We deliver parcels from unattended docks to homes where no aircraft can land. We need an electric multirotor delivery drone that hovers and lowers the parcel on a line.

1. Volume is 150 a year. Aim for a build cost under €9,000, battery included.
2. We are a small drone workshop with machining and sheet metal. We cannot lay up carbon parts, though we can buy carbon stock. The budget covers two injection moulds at most.
3. Hover for 20 minutes with a 5 kg parcel, drawing 1.9 kW. The aircraft weighs 12.3 kg with its battery and no parcel.
4. Lower a parcel 25 m within 45 seconds. The lowering gear must bear 10 kg and hold it if power fails.
5. Parcels start at 1 kg and have a carrying loop 5 mm thick. The parcel must come free by itself on the ground, and never in the air. A snagged line must be able to leave the aircraft.
6. If one motor stops, the aircraft must still come down under control.
7. The dock has four sprung charging pads, at the corners of a rectangle of 294 by 322 mm, giving 50.4 V. Its door passes 2.1 m across and 650 mm high. Expect touchdowns at 1 m/s without a parcel.
8. One person changes the battery without tools.
9. For transport, everything goes into crates of 700 by 450 by 650 mm inside.
10. It works outdoors in rain, from -10 to 45 °C.
11. The remote operator needs a steady picture, from the horizon to straight down.
12. Someone standing beside it can stop all drives with one push.

# The design

Two loads govern the structure: full thrust on the arms and touchdown on the legs. Mass governs everything else, because 12.3 kg plus a 5 kg parcel must hover on 1.9 kW.

**How many rotors fit the door**

With 25 mm between discs, and whichever way the aircraft faces, a 2.1 m door admits four discs of 0.86 m (2.30 m² in all), six of 0.68 m (2.20 m²) or eight of 0.56 m (1.99 m²). Four hover most cheaply, but a four-rotor aircraft that loses one motor can no longer balance roll, pitch and yaw. Eight have the least area and need two more drives. I take six, at 620 mm. The swept span is then 1.90 m, which leaves 0.1 m a side for docking error.

If one motor stops, the opposite one idles and four carry the aircraft. At the mass I reach below, 190 N on 1.81 m² of disc ideally takes 1.25 kW, so hover takes about 2.25 kW at 55 % overall. With 80 % of that reaching the shafts at roughly 3,900 rpm, each motor gives 0.73 N m. On four it is 1.1 N m, against 1.2 rated and 2.4 peak. Direct drive is therefore enough if a thrust stand bears this out, and I buy frameless outrunner kits and build them into pods that also hold and cool the speed controllers.

**Arms that come off**

The arms must leave the body to fit the crates. Hinges would have to carry the arm's bending moment through a joint with play, and would flex the power leads at every fold. Instead each arm plugs into a root and is held by an M38 x 1.5 collar, with a blind-mate connector inside. A key stands 6 mm to one side for clockwise rotors and to the other for the rest, so an arm cannot go on a station of the wrong hand.

At twice the hover thrust a rotor pulls 63 N. At the sleeve's mouth, 454 mm from the motor's axis, that is 29 N m. A 30 by 28 mm tube has a section modulus of 639 mm³, so it sees 45 MPa. Bought carbon tube weighs 64 g an arm, where aluminium of that size would weigh 113 g, so this is where I spend on carbon. The arms rise 8.5 degrees and the rotors lean inward with them, which costs 1.1 % of lift.

The roots stand between a 3 mm lower plate and a 2 mm upper plate, 56 mm apart. That depth turns the arm's moment into a pair of forces of about 0.55 kN in the plates.

**Standing on the dock**

The pads fix the legs at 294 by 322 mm, and each foot carries a charging contact. Rigid feet would pass the whole shock to the frame, so each slides 6 mm on a urethane spring of 175 N/mm. At 14.4 kg and 1 m/s there are 7.2 J to absorb. On a rigid frame the springs give 4.2 mm and each leg takes 0.83 kN.

Bought carbon sheet and square tube would be lighter, but the cost aim keeps carbon to the arms. It also rules out corners machined from solid. The frame is therefore 20 mm aluminium tube, sawn, drilled and riveted through 20 identical gussets. The front has no low brace, so a hand can bring the parcel's loop to the hook from there.

**Lowering ten kilos**

A spool straight above the hook would move the line sideways as it winds. I set the spool 112 mm aside and lead the line over a sheave, so that it always drops on the aircraft's axis. The spool holds 31 m of 1.1 mm aramid cord between diameters of 16 and 39 mm. A reversing screw, geared 31 to 53 from the spool, lays the line.

With 10 kg and the hook, the full spool needs 1.95 N m. The 39:1 gear motor is rated at 2.1 and peaks at 4.2. Its spring-applied brake of 0.1 N m holds 3.9 N m at the spool when power fails. At 430 rpm and a mean winding of 31 mm, 25 m takes about 36 s. In flight a solenoid pin holds the stowed hook, so the motor rests. The winch lifts the hook 0.8 mm before the pin withdraws, so the pin moves unloaded.

A powered hook would need a battery or a conductor in the line. Mine is worked by weight: the parcel draws a rod out of the hook's body, and a cam pin on the rod shuts and locks two jaws. On a slack line a spring pulls the rod back through a one-way damper, and the jaws open. I set the delay at about 1.6 s, so that the bounce of a sudden stop cannot free the parcel. The line's tail lies under a rubber band, untied, so a snagged line runs off once it is all paid out.

**Power, leads and camera**

The dock's 50.4 V means twelve cells. A 16 Ah pack holds 710 Wh and weighs 3.1 kg. It slides in from the front onto a 120 A connector, and two thumb latches hold it. Hover draws about 51 A.

Arm leads run inside the tubes. Plugs latch, and those with unlike pins differ in pin count or series. The button at the side has two poles, each on its own supply, so one broken lead does not stop the drives in flight, while one push opens both. A key switch beside it, also with two poles, locks out the rotors alone.

The camera hangs on three small direct-drive motors with hollow shafts for its leads. The tilt motor, 22 g and 23 mm beside the roll axis, asks 5 mN m of a motor rated at 25.

**Making 150 a year**

The two moulds go to the blades, 900 of each hand a year in glass-filled nylon. Covers, boxes and brackets are printed in PA12, which needs no tools. The canopy is vacuum-formed ASA with about 1 mm of wall and 1 degree of draft, and satellite signals pass through it. Plates and gussets are laser-cut. Motor, arm and winch parts are turned and milled.

The undercarriage is riveted first. The lower plate takes its cross tubes, roots and power board while it is open, then the upper plate closes it, and this body is lowered between the legs. The winch is built aside and goes in from below on four bolts, so it comes out the same way for service. The hook, bays, flight controller, arms, computer and radio, battery, canopy and propellers follow.

**Check against the brief**

1. Cost: not costed. Stock tube, one gusset pattern, printed parts and a formed canopy serve it.
2. Workshop limits: met. The only carbon is bought tube, and there are two injection moulds.
3. Mass: missed. The parts come to about 13.8 kg and the leads to 0.6 kg; aluminium in place of laminate is only part of the cause. Power and time are missed too: 2.25 kW empties the pack in 19 minutes, with no reserve. A cautious estimate of 3.4 kW would leave 12 minutes, so a thrust stand must settle this first. 2.1 kg must come off, plus the weight of the line cutter below, which by the same sum gives 1.9 kW and 22 minutes. If the stand bears out 3.4 kW, that leaves 2.9 kW and 15 minutes, and the blades must be improved as well. Bought carbon of the same size in the body plates and frame tubes saves only about 0.6 kg, so most of it must be found in other parts, and the cost worked out.
4. Lowering: met, at 36 s for 25 m, with the brake at twice the 10 kg load.
5. Parcel: missed for a snagged line if the winch is dead. The jaws are meant to hold from 0.5 kg, and the loop fits the hook's 7 mm fork. Release is to be tested. I expect about 3 s at -10 °C. Shedding a snagged line needs a working winch and up to 50 s. A dead winch would leave the aircraft tied to the snag, so it needs a line cutter on its own supply, proof against a stray signal. Its place on the line, its supply and its firing circuit have to be worked out.
6. Motor loss: to be tested. The 1.1 N m is just inside the rated 1.2; if hover took 3.4 kW it would be 1.7, within the peak only. Heading can't be held: as the hands alternate, the four rotors left turn the aircraft only by tilting it, and the idling one pushes it round one way only. The flight controller must let it turn on the way down, or run that rotor backwards as well, and this has to be worked out first.
7. Dock: met in size, at 1.90 m across and 551 mm high. A level touchdown at 1 m/s uses 4.2 of 6 mm. A tilted one isn't shown: with all of the shock on two feet they would need 6.3 mm, so the springs or their travel must be revised, then tested. At 1.5 m/s a rigid frame would need 6.5 mm, and I estimate 225 MPa in the lower plate against a yield of 240, so the limit lies below that speed.
8. Battery: met, with two thumb latches.
9. Crates: met. The body is 584 by 390 by 551 mm, and an arm is 577 mm long with its blades folded.
10. Weather: to be tested. The pods are sealed and drained and their speed controllers potted, but the canopy is open at both ends, and the power and winch boards need a coating that the model lacks. The motors' heat at 45 °C and the pack's output at -10 °C are still to be calculated.
11. Camera: the range is met, from 25 degrees up to straight down. Steadiness is to be tested.
12. Stop button: missed while the rotors turn, save for someone who holds the hand-held stop. One push opens both poles, but the button lies 0.78 m in from the swept edge, below the blades, so a hand must reach in under them. The hand-held stop works from outside the blades, and one hangs beside each dock. One push sends a coded message over the radio link every 50 ms until the aircraft answers, so four lost messages cost 0.2 s, and the flight controller stops the rotors and the winch. It heeds only that code, and only below 2 m, and silence does nothing, so neither a lost nor a stray signal trips it in flight. The stop is to be tested. Whether it may stand in for a button within reach is a question for the buyer, and this need stays open until the answer is in.

One more trade-off: the jaws stand only 64 mm above the ground, so taller parcels need a pit below it. Hooking them on in hover would put someone under turning blades, so loading is only done on the dock, with the rotors stopped. The button also stops the winch, which must shut the jaws, so the rotors have the key switch as a lock-out of their own, and the loader keeps the key meanwhile. The key switch too lies under the blades, so the loader first pushes the hand-held stop, and reaches in only once the lamps on the arms blink in answer. The flight controller then holds the rotors and the winch still until the key has locked the rotors out. Once it is turned back, the flight controller holds the rotors still for 30 s. The pit must run on through the door, which leaves only 99 mm under the feet. It needs the buyer's consent, and until the dock has one, taller parcels cannot be loaded.

The model below does not yet have the line cutter, the savings in mass, the revised foot springs or the boards' coating. All must be made, the open questions settled and the open tests passed before release.

design.py (build123d, millimetres) builds the pieces and their assembly, and ends with product, the parts list, where each made piece names the folder of its shop programs. Its other words: bodies: what moves as one, the first standing still; joins: how the copies of a body hold; joints: a tree, each at 0 in the pose drawn; stops: copies that meet at the end of a range; couples: gears, screws, belts and cables; followers: pushed along until they touch; springs: their two ends; cables: drawn only; order: each copy with the way it comes from, and how far; show: about six seconds of the product at work; pushed: stays until it is moved on; bends: pressed aside as the other moves; yearly: how many are made in a year; spec: the ratings, loads, sizes and flows of such a product; drives: what moves each axis; tools: tool points with their payload; balances: it walks, flies, swims or balances. Part 1 of 5:

FILE: design.py
"""Six-rotor delivery aircraft with a belly winch. z is up, the tether hangs on the z axis, the open end faces -y."""
import math

from build123d import *


CUT = Mode.SUBTRACT
SIDES = (1, -1)
CORNERS = [(1, -1), (1, 1), (-1, 1), (-1, -1)]
M25_CLEAR, M3_CLEAR, M4_CLEAR = 2.9, 3.4, 4.5
PILOT = 2.3  # for 2.9 mm tapping screws
BOND = 0.03  # play of a bearing's outer ring for retaining compound
PIN_GRIP = 0.02  # interference of a dowel pin
RIVET_HOLE, INSERT = 3.2, (4, 6)
CLINCH_NUTS = {3: (4.2, 6.3, 1.5), 4: (5.4, 7.9, 2)}  # thread: hole, body, height

# Arms. Lengths run along the arm from the aircraft's middle. They unplug at their collars for transport
ARMS, ARM_RISE, ARM_Z, ARM_LENGTH = 6, 8.5, 279, 659
TUBE_D, TUBE_BORE, TUBE_SEAT = 30, 28, 30.1
ROOT_AT, ROOT_WIDTH, ROOT_BACK, ROOT_WALL = 151, 54, 126, 6
ROOT_SCREW_R, ROOT_SCREW_Y = 132, 20
ROOT_POST_Y, ROOT_POST_UP, ROOT_POST_DOWN, ROOT_POST_ROUND = (15.5, 25), 23.5, 16, 1  # four screw posts stand behind its wall
NOSE_D, NOSE_PITCH, NOSE_LENGTH, NOSE_THREAD, NOSE_BORE = 38, 1.5, 34, 12, 33  # M38 x 1.5
NOSE_UNDERCUT, COLLAR_UNDERCUT = (36, 11, 22), (39.6, 12, 23)  # behind each thread: diameter, from and to
# The key stands to one side in the clockwise rotors' roots and to the other in the rest. It enters before plug and thread do
KEY_AT, KEY_D, KEY_LENGTH, KEY_TIP, KEY_ASIDE, KEY_FLARE = -3, 3, 16, 12.9, 6, 2
KEY_SLOT, KEY_SLOT_END = KEY_D + 0.1, KEY_AT + 0.5
DOWEL_D, DOWEL_LENGTH, DOWEL_SEAT, ROOT_DOWEL, DOWEL_DEPTH, TUBE_DOWEL_AT = 3, 6, 3.05, (143, 22), 4.7, 9
PLUG_DOWEL_AT, PLUG_KEYWAY = -9, (10, -11)  # floor from the axis, and end
WEEP_D, WEEP_AT = 3, 2  # it drains the tube at its lowest point, ahead of the plug, and is cleared with a drill after bonding
SLEEVE_D, SLEEVE_FROM, SLEEVE_TO, SLEEVE_STOP, SLEEVE_BORE = 32.92, -14, 54, 3, 25.5
PLUG_SEAT, PLUG_TO, PLUG_PIN, PLUG_PINS, SOCKET_BACK, SOCKET_FOOT, SOCKET_SCREW_X = 27, -4, (6, 8), [(5.5, -2.5), (-5.5, -2.5), (0, 5)], -25, -17, 21
SOCKET_EAR, SOCKET_FLOAT, SOCKET_BUSH = (17.1, 24.4, 5), 0.5, (3.1, 4.2, 6.8, 0.8)  # from, to, half width; play each way; bore, shank, flange and its thickness
FLANGE_D, FLANGE_T = 36, 3
COLLAR_D, COLLAR_FROM, COLLAR_TO, COLLAR_TIP_D, COLLAR_LIP, COLLAR_RELIEF = 42, 4, 46, 37, 33.4, 38.4
COLLAR_THREAD, COLLAR_KNURL = (25, 33), (6, 31)
RING_AT, RING_BORE, RING_CORD, RING_GROOVE = 8, 36, 1.5, 2  # O-ring, squeezed 20 %, whose drag keeps the collar tight

# Motor pod. x runs outward along the tube, z up the motor's axis.
POD_D, POD_TOP, POD_BOTTOM, POD_FILLET = 71, 17, -14, 4.5
WING_HALF, WING_X, LEDGE_X, LEDGE_HALF, LEDGE_Z, NECK_FILLET = 25, 36, 45, 19, 12, 10
CLAMP_END, CLAMP_START, CLAMP_HALF, CLAMP_Z, CLAMP_CHAMFER = -88, -44, 19, 17, 10
EAR_X, EAR_Y, EAR_R, EAR_Z = -76, 22, 5, 7
EARS, CHAMFER_END = [(EAR_X, EAR_Y), (EAR_X, -EAR_Y)], -54
SLIT, SLIT_SAW, SLIT_X, SLIT_Y = 1, 50, -80, 33
TWIST_SCREW_X, TWIST_PAD_D, TWIST_PAD_Z = -64, 8, 18.2
FIN_SLOT, FIN_PITCH, FIN_FLOOR, FIN_FIRST, FIN_COUNT, FIN_RIB, FIN_PAD = 3, 4.5, -6, -40.5, 17, 3, 8.4
CLAMP_FINS, NECK_GROOVES, GROOVE_FLOOR = 5, (-42, -37.5), 15.5
CHAMFER_FINS, CHAMFER_FIN_Y, CHAMFER_FIN_FLOOR = 9, 13.5, -11.5
CAVITY_D, CAVITY_FLOOR, POST_D, POST_TOP = 68, -5, 6.6, 12
MOTOR_SCREWS = [(-13, 14), (-13, -14), (13, 14), (13, -14)]
SUNK_D, SUNK_Z = 6.2, -9
LEAD_WAY_D, LEAD_WAY_Y, LEAD_WAY_Z, LAMP_WAY_D, LAMP_Z = 16, 4.5, 4.5, 8, 3
LENS_SCREWS, LENS_BOTTOM, LENS_X = [(40.5, 14.5), (40.5, -14.5)], -10, 47
CARRIER_D, CARRIER_RIM_Z, CARRIER_TOP, CARRIER_LIP_D = CAVITY_D - 0.1, 13.8, 43, 17
# Under a thin web, four ribs run from the carrier's hub to the pod's posts. Between the web and the stator's shoulder it is waisted to the hub's diameter
CARRIER_WEB_Z, CARRIER_RIM_BORE, CARRIER_HUB_D, CARRIER_WAIST, CARRIER_RIB_ROUND = 15.5, 64, 24, (17.5, 22.5), 3.5
POD_SEAL, POD_SEAL_GROOVE, POD_LEAD_IN = (66, 1), (66.4, 14.7, 16.1), 0.4  # O-ring round the carrier, squeezed 20 %: bore and cord; the groove's floor, from and to
POD_DRAINS = [(FIN_FIRST + 2 * FIN_PITCH, side * (FIN_RIB + FIN_SLOT) / 2) for side in SIDES]  # from the room's lowest point into two cooling slots
STATOR_D, STATOR_BORE, STATOR_Z, STATOR_STACK, STATOR_SEAT_D, STATOR_SLOTS = 62, 26, 24, 15, 29, 24
PHASE_HOLE, PHASE_LEAD_D, PHASE_LEADS_R = (24.5, 10.5, 7), 2.4, 1.65
MOTOR_BEARING, BEARING_Z, SPACER_D, SPACER_BORE = (10, 19, 5, 12.9), (12, 37), 18.9, 17  # 6800
BELL_D, BELL_BORE, BELL_FROM, BELL_TO, BELL_LINE_Z, MAGNETS = 70, 66.6, 18, 46.5, 43, 28
CAP_D, CAP_UNDER, CAP_TOP, CAP_BOSS_D, CAP_BOSS_TOP, CAP_HUB_D = 71, 44, 49, 14, 54, 12.6
CAP_VENTS, CAP_VENT_D, CAP_VENT_R = 8, 14, 23.5
CAP_RECESS, CAP_RECESS_DEPTH = (31, 64), 2  # under the spokes: its inner and outer diameter
BALANCE_D, BALANCE_DEPTH, BALANCE_R = 5, 2, 29.5  # each bell is spun with its hub and balanced to G 6.3 by putty in these pockets
SHAFT_D, SHAFT_PRESS_D, SHAFT_HEAD_D, SHAFT_HEAD_T, SHAFT_END = 10, 10.03, 12, 1.5, 8
SHAFT_HOLE_D, SHAFT_HOLE_DEPTH, SHIM_T, SHAFT_CLIP = 7, 40, 1, (7, 14, 0.9)  # DIN 6799

# Propeller
# The blades are weighed, and fitted in pairs that match within 0.03 g and balance on a mandrel
PIVOT_R, PIVOT_D, PROP_R, BLADE_Z, BLADE_ROOT_D, BLADE_ROOT_T, BLADE_HOLE = 26.5, 8, 310, 60, 20, 6, 8.15
HUB_DISC_D, HUB_PLATE_TOP, HUB_POST_D, HUB_SOCKET = 32, 52, 17, (6, 1.5)
HUB_SCREW_CIRCLE, WASHER_T, WAVE_GAP, STRAP_T, BUSH_BORE = 24, 0.5, 0.7, 3, 4.2
HUB_BOSS_TOP, STRAP_Z = BLADE_Z - BLADE_ROOT_T / 2 - WASHER_T - WAVE_GAP, BLADE_Z + BLADE_ROOT_T / 2 + WASHER_T
HUB_POST_TOP = STRAP_Z - 0.2
BLADE_FOLD = (-120, 132)
# radius, leading edge y and z, trailing edge y and z, thickness, height of the edges
BLADE_ROWS = [(26.5, 7, 0, -7, 0, 5.4, 3), (37, 8, 0.3, -8.5, -0.4, 5.2, 2.4), (49, 11, 1.4, -17.5, -4, 4.5, 1.4),
              (63, 14, 2.4, -27, -8.2, 4.1, 1), (82, 17, 3, -30.5, -9.8, 3.9, 0.9), (108, 19, 3.2, -27.5, -8.6, 3.6, 0.9),
              (145, 20, 3.2, -21.5, -6, 3.3, 0.9), (195, 20.5, 2.4, -13.5, -3.9, 2.8, 0.9), (240, 20, 1.3, -8, -3.1, 2.3, 0.9),
              (272, 18.5, -0.1, -4.5, -3.1, 1.9, 0.9), (295, 15.5, -1.6, -2, -3.5, 1.6, 0.9), (PROP_R, 11, -3, 0, -4, 1.3, 0.9)]

BOX, BOX_WALL, RAIL_WALL = 20, 1, 1.5
LEG_X, LEG_Y, LEG_FROM, LEG_TO = 147, 161, 7, 406
BRACE_Z, RAIL_Z, REAR_BRACE_Z, CROSS_Y = 130, 262, 84, 65
GUSSET_T, GUSSET_RISE = 1.5, 2
LEG_RIVETS, TUBE_RIVETS = [(side * 4, v) for v in (0, -16) for side in SIDES], [(17, 0), (30, 0)]
GUSSET_HOLES = LEG_RIVETS + TUBE_RIVETS
GUSSET_OUTLINE = [(-9, 7), (-9, -23), (7, -23), (38, -5), (38, 7)]
CHARGE_LEAD_Z, LEG_TOP_SCREW_Z, SPIGOT = 384, 398, 17.6
FOOT_TOP, FOOT_TRAVEL, FOOT_SPRING, FOOT_PRELOAD = 26, 6, (6.5, 16, 32), 0.5  # the spring's bore, outside and free length
SEAT_FROM, SEAT_LENGTH, LEG_PIN_D, LEG_PIN_Y, FOOT_PIN_Z = FOOT_TOP + FOOT_SPRING[2] - FOOT_PRELOAD, 12, 3, 5.5, 13
LEG_PINS = [(LEG_PIN_Y, FOOT_PIN_Z), *[(side * LEG_PIN_Y, SEAT_FROM + SEAT_LENGTH / 2) for side in SIDES]]
CONTACT_D, CONTACT_T, CONTACT_SHANK, CONTACT_TOP, CONTACT_CUP = 12, 1, 5, 19, (3, 4)
FASCIA_T, FASCIA_FROM, FASCIA_TO, FASCIA_RIVET_Z, FASCIA_RIVET_X = 3, 220, 240, 235, 5.5
ANTENNA_D, ANTENNA_LENGTH, ANTENNA_SHELF, STUD_D, STUD_LENGTH = 10.5, 172, 3, 6, 7
FRONT_ANTENNA, SIDE_ANTENNA, FASCIA_LEAD = (146, -183, FASCIA_FROM), (169, 62, 251), (129, 233)
RAIL_RIVET_Z, BRACKET_RIVET_Y, SWITCH_RIVET_Y = 264, 5, 18
SWITCH_BOX, SWITCH_Z, SWITCH_D, SWITCH_WALL = (140, 167, 27, 196, 251), 222, 16, 4
DRAIN_D, SWITCH_DRAINS = 5, [(146, 20), (146, -20), (158, 0)]
ROTOR_KEY_AT, ROTOR_KEY_D, ROTOR_KEY_LENGTH = (15, 208), 12, 15  # y and z of the key switch that locks out the rotors
CROSS_BOLT_X = 119  # near the cross tubes' ends, just inside the side covers
DECK_BOLTS = [(x * a, y * CROSS_Y) for a in (CROSS_BOLT_X, LEG_X) for x, y in CORNERS]
WINCH_BOLT_X, CRUSH_D, GROMMET_HOLE = 55, 7, 6
BUSH_LENGTH, BUSH_FLANGE = 25, (11, 2)

# Centre body
BODY_FROM, BODY_TO = 272, 333
LOWER_T, UPPER_T, LOWER_EDGE, LOWER_EAR_Y = 3, 2, 152, 20  # the plates' thicknesses; the lower one's edge under each root, and where its ears on the deck rails begin
COVER_WALL, COVER_CREASE, COVER_SEAM, COVER_PORT = 1.5, 298, 322, (40, 281)
COVER_SCREWS, NOSE_SCREWS = [(21, -127), (-21, -127)], [(21, -108), (-21, -108)]
# Windows in the lower plate: before each arm, behind each nose cover, and between them. A ring from root to root and a way from each bolt to the roots stay whole
ARM_WINDOW, NOSE_WINDOW, CORNER_WINDOW = [(70, -13), (122, -22), (122, 22), (70, 13)], [(-11, -56), (-25, -98), (25, -98), (11, -56)], [(42, 17), (112, 29), (80, 53), (58, 53), (50, 33), (42, 30)]
BOARD_POSTS, BOARD_POST_H, BOARD_T, BOARD_SIZE, BOARD_CORNER = [(42 * x, 42 * y) for x, y in CORNERS], 8, 1.6, 150, 30
STANDOFF_D, MOTOR_PLUG_R, SIGNAL_PLUG_R, BOARD_TURN = 4.2, 68, 57.5, 180
# Radius and bearing of the other plugs on the board, and x and y of its battery terminals
BOARD_PLUGS = {"charger": (68, 335), "winch motor": (70, 90), "winch board": (60, 79), "flight controller": (62, 205), "throttles": (66, 29), "radio": (60, 105), "gimbal": (60, 95),
               "arming a": (72, 153.5), "arming b": (72, 144), "compass": (64, 164.5), "hub": (33, 352), "computer": (34.5, 26)}
PLUS_TERMINAL, MINUS_TERMINAL, TERMINAL_H = (6.7, -54.5), (18, -68), 9

# Battery, bays and shelves
BATTERY_HALF, BATTERY_END, BATTERY_FROM, BATTERY_TO = 47, 147, 336, 412
BAY_IN, BAY_OUT, BAY_END, BAY_FROM, BAY_TO, BAY_T, BAY_BEND = 54, 148, 145, 338, 446, 1, 1
BAY_SLOT, BAY_SLOT_Z, BAY_SLOT_X = 18, (362, 396, 430), (73, 142)
BAY_SCREWS, BAY_WINDOW_R = [(64, 80), (64, -80), (116, 0)], 8
BATTERY_RECESS, BATTERY_GRIP = (41, 343, 361), (5, 24, 10)  # half width, from and to; lip, depth and rise of the finger hold behind it
BATTERY_GROOVE, TONGUE_Y, RAIL_END, RAIL_RAMP = (3, 344, 349), (68, 92), 140, 12  # depth, from and to
DOCK_Y, DOCK_HALF, DOCK_TOP, DOCK_FOOT, DOCK_SCREWS, DOCK_WINDOW_Y = 120, 26, 358, 5, [(22, 141), (-22, 141)], 134
# Two spring plungers press the pack against its latches. A stack of +-0.7 mm leaves them 1.8 to 3.2 mm into their stroke of 4, with 35 to 43 N, and 0.8 mm to the dock
DOCK_GAP, PLUNGER_X, PLUNGER_D, PLUNGER_LENGTH, PLUNGER_PIN = 1.5, 21, 6, 15, (3, 7)  # the pin's diameter and length
CONNECTOR, CONNECTOR_NOSE, CONNECTOR_Z = (30, 20, 16), (26, 10, 12), 347
LATCH_ROOT, LATCH_END, LATCH_T, LATCH_H, LATCH_BARB, LATCH_Z, LATCH_SCREW_Y = (-112, -96), -160, 3.5, 20, 2.5, 348, (100, 108)
DECK_FLANGE, DECK_END, RIVET_Y, RIVET_Z = 18, 140, 100, 435
BAR_HALF, BAR_Y, BAR_Z, SHELF_T, SHELF_END, SHELF_SCREW_X = 65, 190, 425, 1.5, 274, 56
PAD_T, SATELLITE_Y, SATELLITE_D = 4, 203, 52
NOSE_CAMERA_AT, NOSE_RANGEFINDER_AT = (-20, -262), (20, -263)  # they look down ahead of the parcel
GIMBAL_Y, GIMBAL_Z, GIMBAL_MOTOR_D, GIMBAL_MOTOR_T, GIMBAL_SCREW, CAMERA = 236, 366, 26, 12, 7, 34

# Canopy: its plan at the lower edge, the eaves and the roof
CANOPY_FROM, CANOPY_WALL, CANOPY_ROUND, CANOPY_DRAFT = 294, 1, 26, 1
CANOPY_NOSE, CANOPY_SIDE = (70, 292), (195, 151)
NOSE_EAVE, SIDE_EAVE, ROOF = 491, 524, (56, 214, 551)
# The opening at each end, as x and z of its right half, with the radius of each corner
CANOPY_OPENING = [(175, 280, 0), (175, 357, 5), (69, 379, 10), (61, 436, 20)]
ARM_NOTCH = [(48, 280, 0), (14, 333, 16)]
CANOPY_SCREW, CANOPY_SEAT_Z, CANOPY_BRACKET_Z = (176, 112), 353, (327, 342)

WINCH_HALF, WINCH_PLATE_T, WINCH_FROM, WINCH_TO, WINCH_X = 50, 3, 209, 271, (-88, 136)
PAYLOAD_X, PAYLOAD_Z, PAYLOAD_D, PAYLOAD_WALL, PAYLOAD_Y = 75, 219, 12, 1, (-102, 60)  # 12 mm payload rails, 150 apart
SPOOL_AT, SPOOL_CORE, SPOOL_FLANGE, SPOOL_HALF, SPOOL_END, WOUND_D = (112, 234), 16, 43, 25, 65, 39
SPOOL_CHEEK, TAIL_HOLE, TAIL_BAND = 2.5, (9.5, 2.5), (9.7, 12.4, 6)  # the band is stretched over the hub
SPOOL_BEARING, GUIDE_BEARING = (8, 16, 5, 10.6), (3, 7, 3, 4.2)  # 688 and 683
SPOOL_BEARING_FLANGE, GUIDE_BEARING_FLANGE = (18, 1.1), (8.1, 0.8)  # F688 and F683 in the front plate; the rear bearings float in theirs
# A double stroke of the guide takes 27.35 turns of the spool, so each pass lies 1.25 mm beside the last, and three close the 3.5 mm lay. 31 m fill 60 % of the winding
MODULE, PINION_TEETH, WHEEL_TEETH, GEAR_Y, GEAR_WIDTH, GEAR_HUB, BACKLASH = 0.8, 31, 53, -47, 5, 7, 0.1
PINION_BORE, PINION_HUB_D, WHEEL_BORE, WHEEL_HUB_D, GEAR_LEAD_IN = 10, 18, 5, 14, 0.4
GUIDE_Z, GUIDE_LEAD, GUIDE_STROKE, GUIDE_ROD_X, SLIDER_HALF = 247, 6, 24, 54, 18
GUIDE_D, GUIDE_CORE, GUIDE_GROOVE, PAWL_D, PAWL_BLADE, PAWL_ANGLE, CARTRIDGE_D, CARTRIDGE_END = 8, 6, 1.2, 5, (4.6, 0.7), 16, 7, 12.5
GUIDE_X = SPOOL_AT[0] - math.sqrt((MODULE * (PINION_TEETH + WHEEL_TEETH) / 2) ** 2 - (GUIDE_Z - SPOOL_AT[1]) ** 2)
SHEAVE_AT, SHEAVE_D, SHEAVE_GROOVE_D, SHEAVE_WIDTH, SHEAVE_POST_D = (12, 245), 27, 22.9, 5, 8
FAIRLEAD_X, EYELET_Z, EYELET_D, EYELET_T = 27, sum(SHEAVE_AT), 6, 3
MOUNT_SPAN, MOUNT_TO, MOUNT_T, MOUNT_FOOT, MOUNT_D, MOUNT_EAR, MOUNT_ROOM, MOUNT_ACCESS = 20, 84, 4, 2.5, 35, 9, (16.3, 4.1), 6
WINCH_MOTOR_D, GEARHEAD_LENGTH, WINCH_MOTOR_LENGTH, MOTOR_HOLE, BRAKE_D, BRAKE_LENGTH = 32, 36, 84, 9, 24, 20
COUPLING_FROM, COUPLING_SCREW_Y, FLAT, MAGNET_SEAT = 56, (60.5, 74), 0.5, (6.1, 3)
SHEAVE_GROOVE, POST_THREAD = 2.4, (9, 12)
TRAY_T, TRAY_SCREWS, TRAY_LEAD_AT, LINE = 1.6, [(-30, 216), (36, 216)], (54, 30), 30000
LOCK_X, LOCK_Z, LOCK_D, LOCK_TRAVEL, SOLENOID_D, SOLENOID_LENGTH, HOME_Y, HOME_Z, HOME_D, HOME_LENGTH = -10, 217.5, 3, 4, 12, 26, 6.5, 221.5, 4, 25
LINER_D, LINER_BORE, LINER_MOUTH, LINER_ROUND, LINER_SHOULDER, LINER_TOP, FUNNEL_D = 16, 12.2, 23, 3, 208, 230.5, 45
# The solenoid's nose guides the pin and sits in the liner, which it keys; its body floats in the tray's glue. The winch proves the lock: it pays out 5 mm, the hook must stay home, and it takes up the slack again
SOLENOID_NOSE, SOLENOID_FLOAT = (6, 3.8), 0.4
LINER_HOLES = (SOLENOID_NOSE[0] + 0.05, HOME_D + 1)
# The spool's cover: the top of the tray's end wall, its roof, where the roof ends and where it is cut back for the gear, its wall, and its screws
HOOD_FROM, HOOD_TOP, HOOD_END, HOOD_GEAR_ROOM, HOOD_T, HOOD_SCREW = 246, 265, 68, (98, -39), 1.2, (129, 247)
ARMING_LEAD_Y, COMPASS_LEAD_Y, CLIP_AT, CLIP_LIFT, CLIP_BORE = 2.4, 32, (12, 22), 1.5, 2.7  # clips along its slope
SENSOR_BOX, SENSOR_HANGERS, SENSOR_POSTS, CAMERA_LEAD_AT = (-97, -37, 3, 40), [(-84, 8.5), (-42.5, 34.5)], [(-92.5, 35.5), (-42, 7.5)], (-60, 14)
CONTROL_BOX, CONTROL_HANGERS, CONTROL_POSTS = (93, 135, -24, 24), [(98, -19), (130, 19)], [(130.5, -19.5), (97.5, 19.5)]
HANGER_T, HANGER_BOSS, DRIVER_HOLE = 3, 6.5, 6.5
GUARD_Z, GUARD_T, HOOK_ROOM, LANDING_CAMERA_AT, RANGEFINDER_AT = 129, 1.5, 70, (-76, 25), (-55, 21)
TRIM_WALL, TRIM_LIP, TRIM_FROM = 1.5, 2, 6
WINCH_BOARD, WINCH_BOARD_Y, LEAD_SLOT = (38, 76), 13, (-8, 174)
WINCH_PLUGS = {"link": (-7, 32), "brake": (6.5, 32), "motor": (-5, 23.5), "lock": (11, 23.5), "encoder": (-7.5, 15), "rangefinder": (8, 15), "home": (-10, 6.5)}
HUB_SHELF_Z, HUB_SHELF_SCREWS = 228.5, [(0, -99), (52, -99)]

# Hook. The tether pulls a rod up in the body, and the rod's cam pin shuts both jaws: on the line by the parcel's weight, and in the seat by the winch.
# There the lock holds the rod, so the jaws can't open. Once the parcel has landed, a spring draws the rod in and opens them
# A one-way damper lets the rod out freely, but in only slowly. On a slack line the jaws stay locked for 0.5 s and let go after 1.6 s (0.3 and 1 s at 45 C, 1 and 3.1 s at -10 C).
# The bounce of a brake stop lasts 0.2 s at most, and takes 1.6 mm of the 7.8 that would free the handle
DAMPER_X, DAMPER_D, DAMPER_FROM, DAMPER_LENGTH, DAMPER_ROD, DAMPER_EYE = 10.5, 8, 129, 36, (2, 32), (5.5, 3)  # the rod's diameter and length, the eye's diameter and width
HOOK_T, HOOK_TOP, HOOK_WAIST, AXLE_Z, AXLE_D, STEM_HALF, FORK_END = 20, 192.5, 18, 96, 5, 5, 70
CONE_APEX, CROWN_Z = 213.5, 207  # a cone of 90 degrees leads the body past the guard plate into its seat
HOOK_LIFT = 0.8  # the winch draws the rod up so far to free the lock pin
# x and z of the body's right half, with the radius of each corner
HOOK_OUTLINE = [(STEM_HALF, FORK_END, 1), (STEM_HALF, 129, 3.5), (24, 129, 1), (24, 136, 1), (HOOK_WAIST, 144, 3.5), (HOOK_WAIST, 184.5, 3.5), (23, 184.5, 1), (23, CROWN_Z, 0)]
HOOK_WINDOW, HOOK_PANEL, HOOK_SIDE_PANEL = (22, 28, 161, 3.5, 4), (20, 8, 140, 3.5, 1.5), (8, 18, 167, 3.5, 2)  # width, height, middle, corner radius, depth
HOOK_CHANNEL = (3, 1)  # width, depth
FORK_WIDTH, FORK_TOP, FORK_FLARE = 7, 81, 3  # the parcel's handle lies in it
CAM_D, CAM_LENGTH, CAM_OPEN, CAM_SHUT, CAM_END, CAM_DEPTH = 3, 32, 8, 21, 23.5, 4.5  # the pin's heights over the axle; above CAM_SHUT its track is radial
CAM_Z, CAM_SLOT, CAM_TRACK = AXLE_Z + CAM_END - HOOK_LIFT, CAM_D + 0.2, CAM_D + 0.6
ROD_D, ROD_COLLAR, ROD_WAY = 5, (6.9, 3.5, 4), 5.2  # collar: diameter, under and over the pin
SHANK_D, SHANK_FROM, SHANK_SEAT, SHANK_FLOOR, SHANK_ROOTS = 8, 173, 8.1, 157, (1, 1.5)  # radii at its lower and upper end
SPRING_D, SPRING_WIRE, SPRING_BORE, SPRING_TOP = 6.6, 0.5, 7.1, 153
NECK_D, NECK_FROM, NECK_TOP, NECK_BORE, KNOT_HOLE, NECK_GROOVE = 12, 204, 226, 1.6, (4, 208.5), (7, LOCK_Z - 3, LOCK_Z + 1.55)
AXLE_SEAT, NECK_SEAT, NECK_FLOOR = 5.05, 12.4, 187
JAW_D, JAW_T, JAW_X, JAW_RIM, JAW_OPEN, AXLE_CLIP = 63, 8, 16.5, 8, 60, (4, 9, 0.7)
JAW_THROAT_END, JAW_MOUTH, JAW_HUB_D, JAW_BOSS_D, JAW_BORE = 30, (-108, -164), 28, 9, 5.1
JAW_ROUND, JAW_HOLE = 2, (3, (-5, -8))


def block(x0, x1, y0, y1, z0, z1, mode=Mode.ADD):
    """A box between the given faces."""
    with Locations(((x0 + x1) / 2, (y0 + y1) / 2, (z0 + z1) / 2)):
        Box(abs(x1 - x0), abs(y1 - y0), abs(z1 - z0), mode=mode)


def across(axis, at):
    """The sketch plane square to an axis. Its coordinates are the other two, in the order x, y, z."""
    return {"X": Plane.YZ.offset(at), "Y": Plane.XZ.offset(-at), "Z": Plane.XY.offset(at)}[axis]


def prism(axis, sketch, start, end, mode=Mode.ADD):
    """Extrudes a sketch along an axis."""
    way = {"X": (1, 0, 0), "Y": (0, 1, 0), "Z": (0, 0, 1)}[axis]
    extrude(across(axis, min(start, end)) * sketch, abs(end - start), dir=way, mode=mode)


def rounds(axis, places, d, start, end, mode=Mode.ADD):
    """Round bosses or holes along an axis."""
    with BuildSketch() as circles:
        with Locations(*places):
            Circle(d / 2)
    prism(axis, circles.sketch, start, end, mode)


def outline(points, radius=0):
    """A polygon with rounded corners. A third number in a point is that corner's own radius."""
    with BuildSketch() as shape:
        with BuildLine():
            Polyline(*[p[:2] for p in points], close=True)
        make_face()
        for p in points:
            if r := (p[2] if len(p) > 2 else radius):
                fillet(shape.vertices().sort_by_distance((p[0], p[1], 0))[0], r)
    return shape.sketch


def rectangle(u0, u1, v0, v1, radius=0):
    return outline([(u0, v0), (u1, v0), (u1, v1), (u0, v1)], radius)


def slot(a, b, width):
    """A slot with round ends about a and b."""
    with BuildSketch() as shape:
        SlotCenterPoint(((a[0] + b[0]) / 2, (a[1] + b[1]) / 2), b, width)
    return shape.sketch


def both_halves(points):
    """The points of a right half, then their mirror images."""
    return [*points, *[(-p[0], *p[1:]) for p in reversed(points)]]


def polar(r, degrees):
    return r * math.cos(math.radians(degrees)), r * math.sin(math.radians(degrees))


def spun(point, degrees):
    """A point turned about the origin."""
    return polar(math.hypot(*point), math.degrees(math.atan2(point[1], point[0])) + degrees)


def turned(profile, mode=Mode.ADD):
    """Revolves (diameter, z) points about the z axis."""
    revolve(Plane.XZ * outline([(d / 2, z) for d, z in profile]), Axis.Z, mode=mode)


def box_tube(axis, start, end, wall):
    prism(axis, rectangle(-BOX / 2, BOX / 2, -BOX / 2, BOX / 2), start, end)
    inner = BOX / 2 - wall
    prism(axis, rectangle(-inner, inner, -inner, inner), start, end, CUT)


# Standard parts

def make_cap_screw(d, length):
    head = {2: 3.8, 2.5: 4.5, 3: 5.5, 4: 7}[d]
    with BuildPart() as screw:
        turned([(0, -length), (d, -length), (d, 0), (head, 0), (head, 0.9 * d), (0.9 * head, d), (0, d)])
        with BuildSketch(Plane.XY.offset(d)):
            RegularPolygon(0.4 * d, 6, major_radius=False)
        extrude(amount=-0.55 * d, mode=CUT)
    return screw.part


def make_button_screw(d, length):
    with BuildPart() as screw:
        turned([(0, -length), (d, -length), (d, 0), (1.9 * d, 0), (1.9 * d, 0.08 * d), (1.73 * d, 0.22 * d), (0.9 * d, 0.55 * d), (0, 0.55 * d)])
        with BuildSketch(Plane.XY.offset(0.55 * d)):
            RegularPolygon(0.32 * d, 6, major_radius=False)
        extrude(amount=-0.35 * d, mode=CUT)
    return screw.part


def make_tapping_screw(length):
    with BuildPart() as screw:
        turned([(0, -length), (0.6, -length), (2.9, 2.3 - length), (2.9, 0), (5.5, 0), (5.5, 1.4), (3.6, 2.4), (0, 2.4)])
    return screw.part


def make_lock_nut():
    with BuildPart() as nut:
        with BuildSketch():
            RegularPolygon(3.5, 6, major_radius=False)
        extrude(amount=3.2)
        rounds("Z", [(0, 0)], 6.4, 3.2, 5)
        rounds("Z", [(0, 0)], 4, 0, 5, CUT)
    return nut.part


def make_thin_nut(d, flats, height):
    with BuildPart() as nut:
        with BuildSketch():
            RegularPolygon(flats / 2, 6, major_radius=False)
            Circle(d / 2, mode=CUT)
        extrude(amount=height)
    return nut.part


def make_ring(bore, outside, start, end):
    """A washer, bearing ring, pin (no bore) or the like."""
    with BuildPart() as ring:
        turned([(bore, start), (outside, start), (outside, end), (bore, end)])
    return ring.part


def make_bearing(sizes, flange=None):
    """The inner and the outer ring. A flange lies at the top."""
    bore, outside, width, inner = sizes
    with BuildPart() as outer:
        add(make_ring(inner + 0.2, outside, 0, width))
        if flange:
            add(make_ring(inner + 0.2, flange[0], width - flange[1], width))
    return make_ring(bore, inner, 0, width), outer.part


def make_dowel(d, length):
    with BuildPart() as dowel:
        rounds("Z", [(0, 0)], d, 0, length)
        chamfer(dowel.edges().filter_by(GeomType.CIRCLE), 0.1 * d)
    return dowel.part


def make_spring_pin(d, length):
    """Drawn as fitted, with its slot shut."""
    with BuildPart() as pin:
        turned([(0.6 * d, 0), (d - 0.4, 0), (d, 0.5), (d, length - 0.5), (d - 0.4, length), (0.6 * d, length)])
    return pin.part


def make_clip(sizes):
    groove, outside, thickness = sizes
    with BuildPart() as clip:
        turned([(groove, 0), (outside, 0), (outside, thickness), (groove, thickness)])
        block(0, outside, -0.42 * groove, 0.42 * groove, 0, thickness, CUT)
    return clip.part


def make_clinch_nut(d):
    hole, body, height = CLINCH_NUTS[d]
    with BuildPart() as nut:
        turned([(d, -0.9), (hole, -0.9), (hole, 0), (body, 0), (body, height), (d, height)])
    return nut.part


def make_o_ring(bore, cord):
    with BuildPart() as ring:
        Torus((bore + cord) / 2, cord / 2)
    return ring.part


def make_rivet(grip):
    with BuildPart() as rivet:
        turned([(0, -grip - 1.8), (3.6, -grip - 1.2), (5.2, -grip), (3, -grip), (3, 0), (5.2, 0), (3.6, 1.2), (0, 1.8)])
    return rivet.part


# Motor pods and propellers

def pod_plan():
    """The pod seen from above, with the ledge over the lens and the clamp's ears."""
    with BuildSketch() as plan:
        Circle(POD_D / 2)
        add(rectangle(0, WING_X, -WING_HALF, WING_HALF))
        add(rectangle(CLAMP_END, 0, -CLAMP_HALF, CLAMP_HALF))
        add(outline([(WING_X, -WING_HALF), (LEDGE_X, -LEDGE_HALF, 3), (LEDGE_X, LEDGE_HALF, 3), (WING_X, WING_HALF)]))
        for way, radius in ((1, POD_FILLET), (-1, NECK_FILLET)):
            fillet([v for v in plan.vertices() if abs(math.hypot(v.X, v.Y) - POD_D / 2) < 0.01 and abs(v.Y) > 1 and v.X * way > 0], radius)
        with Locations(*EARS):
            Circle(EAR_R)
        fillet([v for v in plan.vertices() if abs(v.X - EAR_X) < EAR_R and abs(abs(v.Y) - CLAMP_HALF) < 0.01], POD_FILLET)
    return plan.sketch


def fin_slots():
    """Centre lines and floors of the cooling slots on one side. They stop at the middle rib and at the screw pads."""
    lines, edge = [], POD_D / 2 + FIN_SLOT
    for x in (FIN_FIRST + k * FIN_PITCH for k in range(FIN_COUNT)):
        start, out = (FIN_RIB + FIN_SLOT) / 2, max(math.sqrt(max(edge ** 2 - x ** 2, 0)), WING_HALF + FIN_SLOT) + 2
        for px, py in MOTOR_SCREWS:
            room = ((FIN_PAD + FIN_SLOT) / 2) ** 2 - (x - px) ** 2
            if py > 0 and room > 0:
                lines.append((x, start, py - math.sqrt(room)))
                start = py + math.sqrt(room)
        lines.append((x, start, out))
    lines += [(FIN_FIRST - (k + 1.5) * FIN_PITCH, CLAMP_HALF - 2, CLAMP_HALF + 3) for k in range(CLAMP_FINS)]
    on_chamfer = [(FIN_FIRST - (k + 1.5) * FIN_PITCH, CHAMFER_FIN_Y, CLAMP_HALF + 3, CHAMFER_FIN_FLOOR) for k in range(CHAMFER_FINS)]
    return [*[(*line, FIN_FLOOR) for line in lines], *on_chamfer]


def make_pod_base():
    flat = CLAMP_HALF - CLAMP_CHAMFER
    with BuildPart() as pod:
        prism("Z", pod_plan(), -CLAMP_Z, POD_TOP)
        block(CLAMP_START, LEDGE_X, -POD_D, POD_D, -CLAMP_Z, POD_BOTTOM, CUT)
        block(WING_X, LEDGE_X, -POD_D, POD_D, -CLAMP_Z, LEDGE_Z, CUT)
        for y, z in CORNERS:
            corner = [(y * flat, z * CLAMP_Z), (y * CLAMP_HALF, z * EAR_Z), (y * 30, z * EAR_Z), (y * 30, z * CLAMP_Z)]
            prism("X", outline(corner), CLAMP_END, CHAMFER_END, CUT)
            with Locations(Plane((CHAMFER_END, y * CLAMP_HALF, z * CLAMP_Z), x_dir=(0, y, 0), z_dir=(0, 0, -z))):
                Cone(CLAMP_CHAMFER, 0, CLAMP_CHAMFER, align=(Align.CENTER, Align.CENTER, Align.MIN), mode=CUT)
        for floor in (FIN_FLOOR, CHAMFER_FIN_FLOOR):
            prism("Z", Sketch([slot((x, s * a), (x, s * b), FIN_SLOT).face() for x, a, b, z in fin_slots() if z == floor for s in SIDES]), -CLAMP_Z, floor, CUT)
        for x in NECK_GROOVES:
            block(x - FIN_SLOT / 2, x + FIN_SLOT / 2, -30, 30, GROOVE_FLOOR, POD_TOP, CUT)
        # The speed controller's room, with posts for the motor
        rounds("Z", [(0, 0)], CAVITY_D, CAVITY_FLOOR, POD_TOP, CUT)
        turned([(0, POD_TOP - POD_LEAD_IN), (CAVITY_D, POD_TOP - POD_LEAD_IN), (CAVITY_D + 2 * POD_LEAD_IN, POD_TOP), (0, POD_TOP)], CUT)
        rounds("Z", POD_DRAINS, FIN_SLOT, FIN_FLOOR, CAVITY_FLOOR, CUT)
        rounds("Z", MOTOR_SCREWS, POST_D, CAVITY_FLOOR, POST_TOP)
        rounds("Z", MOTOR_SCREWS, M3_CLEAR, POD_BOTTOM, POST_TOP, CUT)
        rounds("Z", MOTOR_SCREWS[2:], SUNK_D, POD_BOTTOM, SUNK_Z, CUT)
        # Slit clamp for a 30 mm tube
        rounds("X", [(0, 0)], TUBE_SEAT, CLAMP_END, CLAMP_START, CUT)
        prism("X", slot((-LEAD_WAY_Y, LEAD_WAY_Z), (LEAD_WAY_Y, LEAD_WAY_Z), LEAD_WAY_D), CLAMP_START, -CAVITY_D / 2 + 3, CUT)
        for side in SIDES:
            prism("Z", slot((SLIT_X, side * SLIT_Y), (SLIT_X, side * 2 * SLIT_Y), SLIT_SAW), -SLIT / 2, SLIT / 2, CUT)
        rounds("Z", EARS, M3_CLEAR, 0, EAR_Z, CUT)
        rounds("Z", EARS, 3, -EAR_Z, 0, CUT)
        rounds("Z", [(TWIST_SCREW_X, 0)], TWIST_PAD_D, -TWIST_PAD_Z, -CLAMP_Z)
        rounds("Z", [(TWIST_SCREW_X, 0)], 3, -TWIST_PAD_Z, 0, CUT)
        rounds("X", [(0, LAMP_Z)], LAMP_WAY_D, CAVITY_D / 2 - 3, WING_X, CUT)
        rounds("Z", LENS_SCREWS, 2.5, LEDGE_Z, POD_TOP, CUT)
    return pod.part


def make_lamp_lens():
    with BuildPart() as lens:
        with BuildSketch(Plane.XY.offset(LENS_BOTTOM)):
            with BuildLine():
                Polyline((LEDGE_X - 1, LEDGE_HALF), (WING_X, LEDGE_HALF + 1), (WING_X, -LEDGE_HALF - 1), (LEDGE_X - 1, -LEDGE_HALF))
                ThreePointArc((LEDGE_X - 1, -LEDGE_HALF), (LENS_X, 0), (LEDGE_X - 1, LEDGE_HALF))
            make_face()
        extrude(amount=LEDGE_Z - LENS_BOTTOM)
        prism("Y", outline([(LEDGE_X - 1.5, LENS_BOTTOM), (LENS_X, LENS_BOTTOM), (LENS_X, LENS_BOTTOM + 3.5)]), -WING_HALF, WING_HALF, CUT)
        block(WING_X, LEDGE_X - 1, -10, 10, LENS_BOTTOM + 3, LEDGE_Z - 2, CUT)
        rounds("Z", LENS_SCREWS, M25_CLEAR, LENS_BOTTOM, LEDGE_Z, CUT)
    return lens.part


def make_speed_controller():
    with BuildPart() as esc:
        rounds("Z", [(0, 0)], CAVITY_D - 3, CAVITY_FLOOR, -1)
        rounds("Z", MOTOR_SCREWS, POST_D + 1, CAVITY_FLOOR, -1, CUT)
        block(-CAVITY_D, POD_DRAINS[0][0] + FIN_SLOT, -CAVITY_D, CAVITY_D, CAVITY_FLOOR, -1, CUT)
        rounds("X", [(24, 3.5), (-24, 3.5)], 10, -9, 9)
        for x in (-5, 5):
            for y in (-8, 0, 8):
                block(x - 3, x + 3, y - 2.5, y + 2.5, -1, 0.5)
        block(-20, -15, -8, 8, -1, 7)
        block(27, 30, -3, 3, -1, 6)
    return esc.part


def carrier_ribs():
    """The carrier's hub, with a rib to each screw."""
    with BuildSketch() as ribs:
        Circle(CARRIER_HUB_D / 2)
        for at in MOTOR_SCREWS:
            add(slot((0, 0), at, POST_D))
        fillet([v for v in ribs.vertices() if abs(math.hypot(v.X, v.Y) - CARRIER_HUB_D / 2) < 0.01 and abs(v.Y) > 1], CARRIER_RIB_ROUND)
    return ribs.sketch


def carrier_blank():
    """The carrier as it leaves the lathe."""
    seat, post = MOTOR_BEARING[1] + BOND, STATOR_BORE - 0.06
    lip, pad = BEARING_Z[1] + MOTOR_BEARING[2], math.ceil(2 * math.hypot(*MOTOR_SCREWS[0]) + POST_D + 1)
    with BuildPart() as blank:
        turned([(seat + 0.8, POST_TOP), (pad, POST_TOP), (pad, CARRIER_RIM_Z), (CARRIER_D - 0.8, CARRIER_RIM_Z), (CARRIER_D, CARRIER_RIM_Z + 0.4),
                (CARRIER_D, POD_TOP), (STATOR_SEAT_D, POD_TOP), (STATOR_SEAT_D, STATOR_Z), (post, STATOR_Z), (post, CARRIER_TOP - 0.5), (post - 1, CARRIER_TOP),
                (CARRIER_LIP_D, CARRIER_TOP), (CARRIER_LIP_D, lip), (seat, lip), (seat, POST_TOP + 0.4)])
        for floor, low, high in (POD_SEAL_GROOVE, (CARRIER_HUB_D, *CARRIER_WAIST)):
            turned([(floor, low), (CAVITY_D, low), (CAVITY_D, high), (floor, high)], CUT)
    return blank.part


def make_stator_carrier():
    with BuildPart() as carrier:
        add(carrier_blank())
        with BuildSketch(Plane.XY.offset(POST_TOP)):
            Circle(CARRIER_RIM_BORE / 2)
            add(carrier_ribs(), mode=CUT)
        extrude(amount=CARRIER_WEB_Z - POST_TOP, mode=CUT)
        rounds("Z", MOTOR_SCREWS, 3, POST_TOP, POD_TOP, CUT)
        rounds("Z", [PHASE_HOLE[:2]], PHASE_HOLE[2], POST_TOP, POD_TOP, CUT)
    return carrier.part


PHASE_LEADS = [polar(PHASE_LEADS_R, 120 * n) for n in range(3)]


def make_phase_grommet():
    """It seals round each of the three leads."""
    wall = POD_TOP - CARRIER_WEB_Z
    with BuildPart() as grommet:
        add(make_grommet(0, PHASE_HOLE[2], wall))
        rounds("Z", PHASE_LEADS, PHASE_LEAD_D, -1, wall + 1, CUT)
    return grommet.part


def make_bearing_spacer():
    return make_ring(SPACER_BORE, SPACER_D, BEARING_Z[0] + MOTOR_BEARING[2], BEARING_Z[1])


def make_inner_spacer():
    """It carries the force that presses the shaft in, from one inner ring to the other."""
    return make_ring(SHAFT_D + 0.1, CAP_HUB_D, BEARING_Z[0] + MOTOR_BEARING[2], BEARING_Z[1])


def make_stator():
    top = STATOR_Z + STATOR_STACK
    with BuildPart() as stator:
        with BuildSketch(Plane.XY.offset(STATOR_Z)):
            Circle(19)
            with PolarLocations(24, STATOR_SLOTS):
                Rectangle(12, 2.4)
            with PolarLocations(STATOR_D / 2 - 1, STATOR_SLOTS):
                Rectangle(1.6, 6.4)
            Circle(STATOR_BORE / 2, mode=CUT)
        extrude(amount=STATOR_STACK)
        with BuildSketch(Plane.XY.offset(STATOR_Z - 2.5)):
            with PolarLocations(25, STATOR_SLOTS):
                Rectangle(7.6, 5)
        extrude(amount=top - STATOR_Z + 5)
    return stator.part


def make_magnet_ring():
    with BuildPart() as ring:
        turned([(BELL_BORE, BELL_FROM), (BELL_D, BELL_FROM), (BELL_D, BELL_TO), (BELL_BORE, BELL_TO)])
        turned([(BELL_D, BELL_LINE_Z - 0.3), (BELL_D - 0.6, BELL_LINE_Z), (BELL_D, BELL_LINE_Z + 0.3)], CUT)
        with BuildSketch(Plane.XY.offset(STATOR_Z)):
            with PolarLocations(STATOR_D / 2 + 1.5, MAGNETS):
                Rectangle(2.2, 5.6)
        extrude(amount=STATOR_STACK)
    return ring.part


HUB_SCREWS = [polar(HUB_SCREW_CIRCLE / 2, 45 + 90 * k) for k in range(4)]
CAP_VENT_PLACES = [polar(CAP_VENT_R, 360 * k / CAP_VENTS) for k in range(CAP_VENTS)]
BALANCE_PLACES = [polar(BALANCE_R, 360 * (k + 0.5) / CAP_VENTS) for k in range(CAP_VENTS)]


def make_bell_cap():
    under, spigot, boss = BEARING_Z[1] + MOTOR_BEARING[2], BELL_BORE - 0.06, CAP_BOSS_D - 0.04
    with BuildPart() as cap:
        turned([(SHAFT_D, under), (CAP_HUB_D, under), (CAP_HUB_D, CAP_UNDER), (spigot - 0.8, CAP_UNDER), (spigot, CAP_UNDER + 0.4), (spigot, BELL_TO), (BELL_D, BELL_TO),
                (CAP_D, BELL_TO + 1.5), (CAP_D, CAP_TOP - 0.3), (CAP_D - 0.6, CAP_TOP), (boss, CAP_TOP), (boss, CAP_BOSS_TOP - 0.4), (boss - 0.8, CAP_BOSS_TOP),
                (SHAFT_D + 0.6, CAP_BOSS_TOP), (SHAFT_D, CAP_BOSS_TOP - 0.3)])
        add(make_ring(*CAP_RECESS, CAP_UNDER, CAP_UNDER + CAP_RECESS_DEPTH), mode=CUT)
        rounds("Z", HUB_SCREWS, 3, CAP_UNDER, CAP_TOP, CUT)
        rounds("Z", CAP_VENT_PLACES, CAP_VENT_D, CAP_UNDER, CAP_TOP, CUT)
        rounds("Z", BALANCE_PLACES, BALANCE_D, CAP_TOP - BALANCE_DEPTH, CAP_TOP, CUT)
    return cap.part


SHAFT_CLIP_Z = BEARING_Z[0] - SHIM_T - SHAFT_CLIP[2]

def make_motor_shaft():
    groove, top = (SHAFT_CLIP_Z, SHAFT_CLIP_Z + SHAFT_CLIP[2] + 0.1), CAP_BOSS_TOP + SHAFT_HEAD_T
    with BuildPart() as shaft:
        turned([(0, SHAFT_END), (SHAFT_D - 1, SHAFT_END), (SHAFT_D, SHAFT_END + 0.5), (SHAFT_D, groove[0]), (SHAFT_CLIP[0], groove[0]), (SHAFT_CLIP[0], groove[1]),
                (SHAFT_D, groove[1]), (SHAFT_D, CAP_UNDER - 1), (SHAFT_PRESS_D, CAP_UNDER), (SHAFT_PRESS_D, CAP_BOSS_TOP), (SHAFT_HEAD_D, CAP_BOSS_TOP), (SHAFT_HEAD_D, top),
                (SHAFT_HOLE_D, top), (SHAFT_HOLE_D, top - SHAFT_HOLE_DEPTH), (0, top - SHAFT_HOLE_DEPTH - 0.3 * SHAFT_HOLE_D)])
    return shaft.part


def make_bearing_shim():
    return make_ring(SHAFT_D + 0.1, CAP_HUB_D, BEARING_Z[0] - SHIM_T, BEARING_Z[0])


PIVOTS = [(0, PIVOT_R), (0, -PIVOT_R)]


def hub_plan():
    with BuildSketch() as plan:
        add(slot(*PIVOTS, BLADE_ROOT_D))
        Circle(HUB_DISC_D / 2)
        fillet([v for v in plan.vertices() if abs(math.hypot(v.X, v.Y) - HUB_DISC_D / 2) < 0.01 and abs(v.Y) > 1], 4)
    return plan.sketch


def make_propeller_hub():
    with BuildPart() as hub:
        prism("Z", hub_plan(), CAP_TOP, HUB_PLATE_TOP)
        rounds("Z", PIVOTS, BLADE_ROOT_D, HUB_PLATE_TOP, HUB_BOSS_TOP)
        rounds("Z", [(0, 0)], HUB_POST_D, HUB_PLATE_TOP, HUB_POST_TOP)
        rounds("Z", [(0, 0)], CAP_BOSS_D, CAP_TOP, HUB_POST_TOP, CUT)
        rounds("Z", HUB_SCREWS, M3_CLEAR, CAP_TOP, HUB_PLATE_TOP, CUT)
        rounds("Z", PIVOTS, 4, CAP_TOP, HUB_BOSS_TOP, CUT)
        rounds("Z", PIVOTS, HUB_SOCKET[0], HUB_BOSS_TOP - HUB_SOCKET[1], HUB_BOSS_TOP, CUT)
    return hub.part


def make_hub_strap():
    with BuildPart() as strap:
        with BuildSketch():
            add(slot(*PIVOTS, BLADE_ROOT_D))
            with Locations(*PIVOTS):
                Circle(HUB_SOCKET[0] / 2, mode=CUT)
            Circle(4, mode=CUT)
            for side in SIDES:
                add(slot((0, side * 11), (0, side * 16), 7), mode=CUT)
        extrude(amount=STRAP_T)
    return strap.part


def make_pivot_bush():
    """The bolt clamps it between hub and strap, which both hold its ends. The blade turns on it, pressed by a wave washer."""
    end, low, high = HUB_SOCKET[0] - 0.03, HUB_BOSS_TOP - HUB_SOCKET[1] + 0.1, STRAP_Z + HUB_SOCKET[1] - 0.1
    with BuildPart() as bush:
        turned([(BUSH_BORE, low), (end - 0.6, low), (end, low + 0.3), (end, HUB_BOSS_TOP), (PIVOT_D, HUB_BOSS_TOP),
                (PIVOT_D, STRAP_Z), (end, STRAP_Z), (end, high - 0.3), (end - 0.6, high), (BUSH_BORE, high)])
    return bush.part


def make_blade_bolt():
    with BuildPart() as bolt:
        turned([(0, -20), (4, -20), (4, 0), (9.4, 0), (9.4, 0.8), (7.2, 0.8), (6.4, 1.5), (3.6, 2.2), (0, 2.2)])
        with BuildSketch(Plane.XY.offset(2.2)):
            RegularPolygon(1.25, 6, major_radius=False)
        extrude(amount=-1.5, mode=CUT)
    return bolt.part


def blade_section(r, lead_y, lead_z, trail_y, trail_z, thickness, edge):
    """An aerofoil across the blade, flat underneath and fullest a third behind the leading edge."""
    fullness = [(0, 0), (0.06, 0.5), (0.18, 0.88), (0.35, 1), (0.6, 0.8), (0.82, 0.42), (1, 0)]
    under = 0.5 if edge > 2 else 0.15

    def skin(way, share):
        return [Vector(r - PIVOT_R, lead_y + s * (trail_y - lead_y), lead_z + s * (trail_z - lead_z) + way * (edge / 2 + f * share * (thickness - edge))) for s, f in fullness]

    back, face, steps = skin(1, 1 - under), skin(-1, under), [s for s, _ in fullness]
    return Face(Wire([Edge.make_spline(back, parameters=steps), Edge.make_line(back[-1], face[-1]), Edge.make_spline(face, parameters=steps), Edge.make_line(face[0], back[0])]))


def make_blade_ccw():
    with BuildPart() as blade:
        loft([blade_section(*row) for row in BLADE_ROWS])
        rounds("Z", [(0, 0)], BLADE_ROOT_D, -BLADE_ROOT_T / 2, BLADE_ROOT_T / 2)
        rounds("Z", [(0, 0)], BLADE_HOLE, -BLADE_ROOT_T, BLADE_ROOT_T, CUT)
    return blade.part


def make_blade_cw():
    return mirrored(make_blade_ccw(), Plane.XZ)


def mirrored(part, plane):
    """The other hand of a piece."""
    with BuildPart() as other:
        add(mirror(part, plane, mode=Mode.PRIVATE))
    return other.part


# Arms

ROOT_R, ROOT_Z = polar(ROOT_AT, ARM_RISE)[0], ARM_Z + polar(ROOT_AT, ARM_RISE)[1]
ROOT_FACE = Plane((0, 0, 0), x_dir=(0, 1, 0), z_dir=(polar(1, ARM_RISE)[0], 0, polar(1, ARM_RISE)[1]))
ROOT_BOTTOM, ROOT_TOP = BODY_FROM + LOWER_T - ROOT_Z, BODY_TO - UPPER_T - ROOT_Z
ROOT_SCREWS = [(ROOT_SCREW_R - ROOT_R, side * ROOT_SCREW_Y) for side in SIDES]
ROOT_DOWELS = [(ROOT_DOWEL[0] - ROOT_R, side * ROOT_DOWEL[1]) for side in SIDES]
SOCKET_SCREWS = [(side * SOCKET_SCREW_X, 0) for side in SIDES]
TUBE_FROM, TUBE_TO = ROOT_AT + SLEEVE_STOP, ARM_LENGTH + CLAMP_START


def root_posts():
    """The screw posts, seen along the arm. They run on past the root's top and bottom."""
    inner, outer = ROOT_POST_Y
    with BuildSketch() as posts:
        for side in SIDES:
            for start, end in ((ROOT_POST_UP, NOSE_D), (-NOSE_D, -ROOT_POST_DOWN)):
                add(rectangle(*sorted((side * inner, side * outer)), start, end, ROOT_POST_ROUND))
    return posts.sketch


def make_arm_root():
    with BuildPart() as root:
        block(ROOT_BACK - ROOT_R, 20, -ROOT_WIDTH / 2, ROOT_WIDTH / 2, ROOT_BOTTOM, ROOT_TOP)
        split(bisect_by=ROOT_FACE, keep=Keep.BOTTOM)
        with BuildSketch(ROOT_FACE):
            Circle(NOSE_D / 2)
        extrude(amount=NOSE_LENGTH)
        with BuildSketch(ROOT_FACE.offset(NOSE_LENGTH)):
            Circle(NOSE_BORE / 2)
        extrude(amount=-2 * NOSE_LENGTH, mode=CUT)
        chamfer([e for e in root.edges().filter_by(GeomType.CIRCLE) if ROOT_FACE.to_local_coords(e.arc_center).Z > NOSE_LENGTH - 0.1], 0.5)
        with BuildSketch(ROOT_FACE.offset(-ROOT_WALL)):
            Circle(ROOT_WIDTH)
            add(root_posts(), mode=CUT)
        extrude(amount=-NOSE_LENGTH, mode=CUT)
        with BuildSketch(*[Plane(ROOT_FACE.from_local_coords((side * KEY_ASIDE, 0, KEY_AT)), z_dir=ROOT_FACE.y_dir) for side in SIDES]):
            Circle((KEY_D - PIN_GRIP) / 2)
        extrude(amount=ROOT_WIDTH, mode=CUT)
        with BuildSketch(ROOT_FACE):
            with Locations(*SOCKET_SCREWS):
                Circle(1.5)
        extrude(amount=-ROOT_WALL, mode=CUT)
        for floor, start, end in ((RING_BORE, RING_AT - RING_GROOVE / 2, RING_AT + RING_GROOVE / 2), NOSE_UNDERCUT):
            with BuildSketch(ROOT_FACE.offset(start)):
                Circle(NOSE_D / 2 + 1)
                Circle(floor / 2, mode=CUT)
            extrude(amount=end - start, mode=CUT)
        with BuildSketch(Plane(ROOT_FACE.z_dir * WEEP_AT, z_dir=-ROOT_FACE.y_dir)):
            Circle(WEEP_D / 2)
        extrude(amount=NOSE_D / 2, mode=CUT)
        rounds("Z", ROOT_SCREWS, 4, ROOT_BOTTOM, ROOT_TOP, CUT)
        rounds("Z", ROOT_DOWELS, DOWEL_D - PIN_GRIP, ROOT_BOTTOM, ROOT_BOTTOM + DOWEL_DEPTH, CUT)
    return root.part
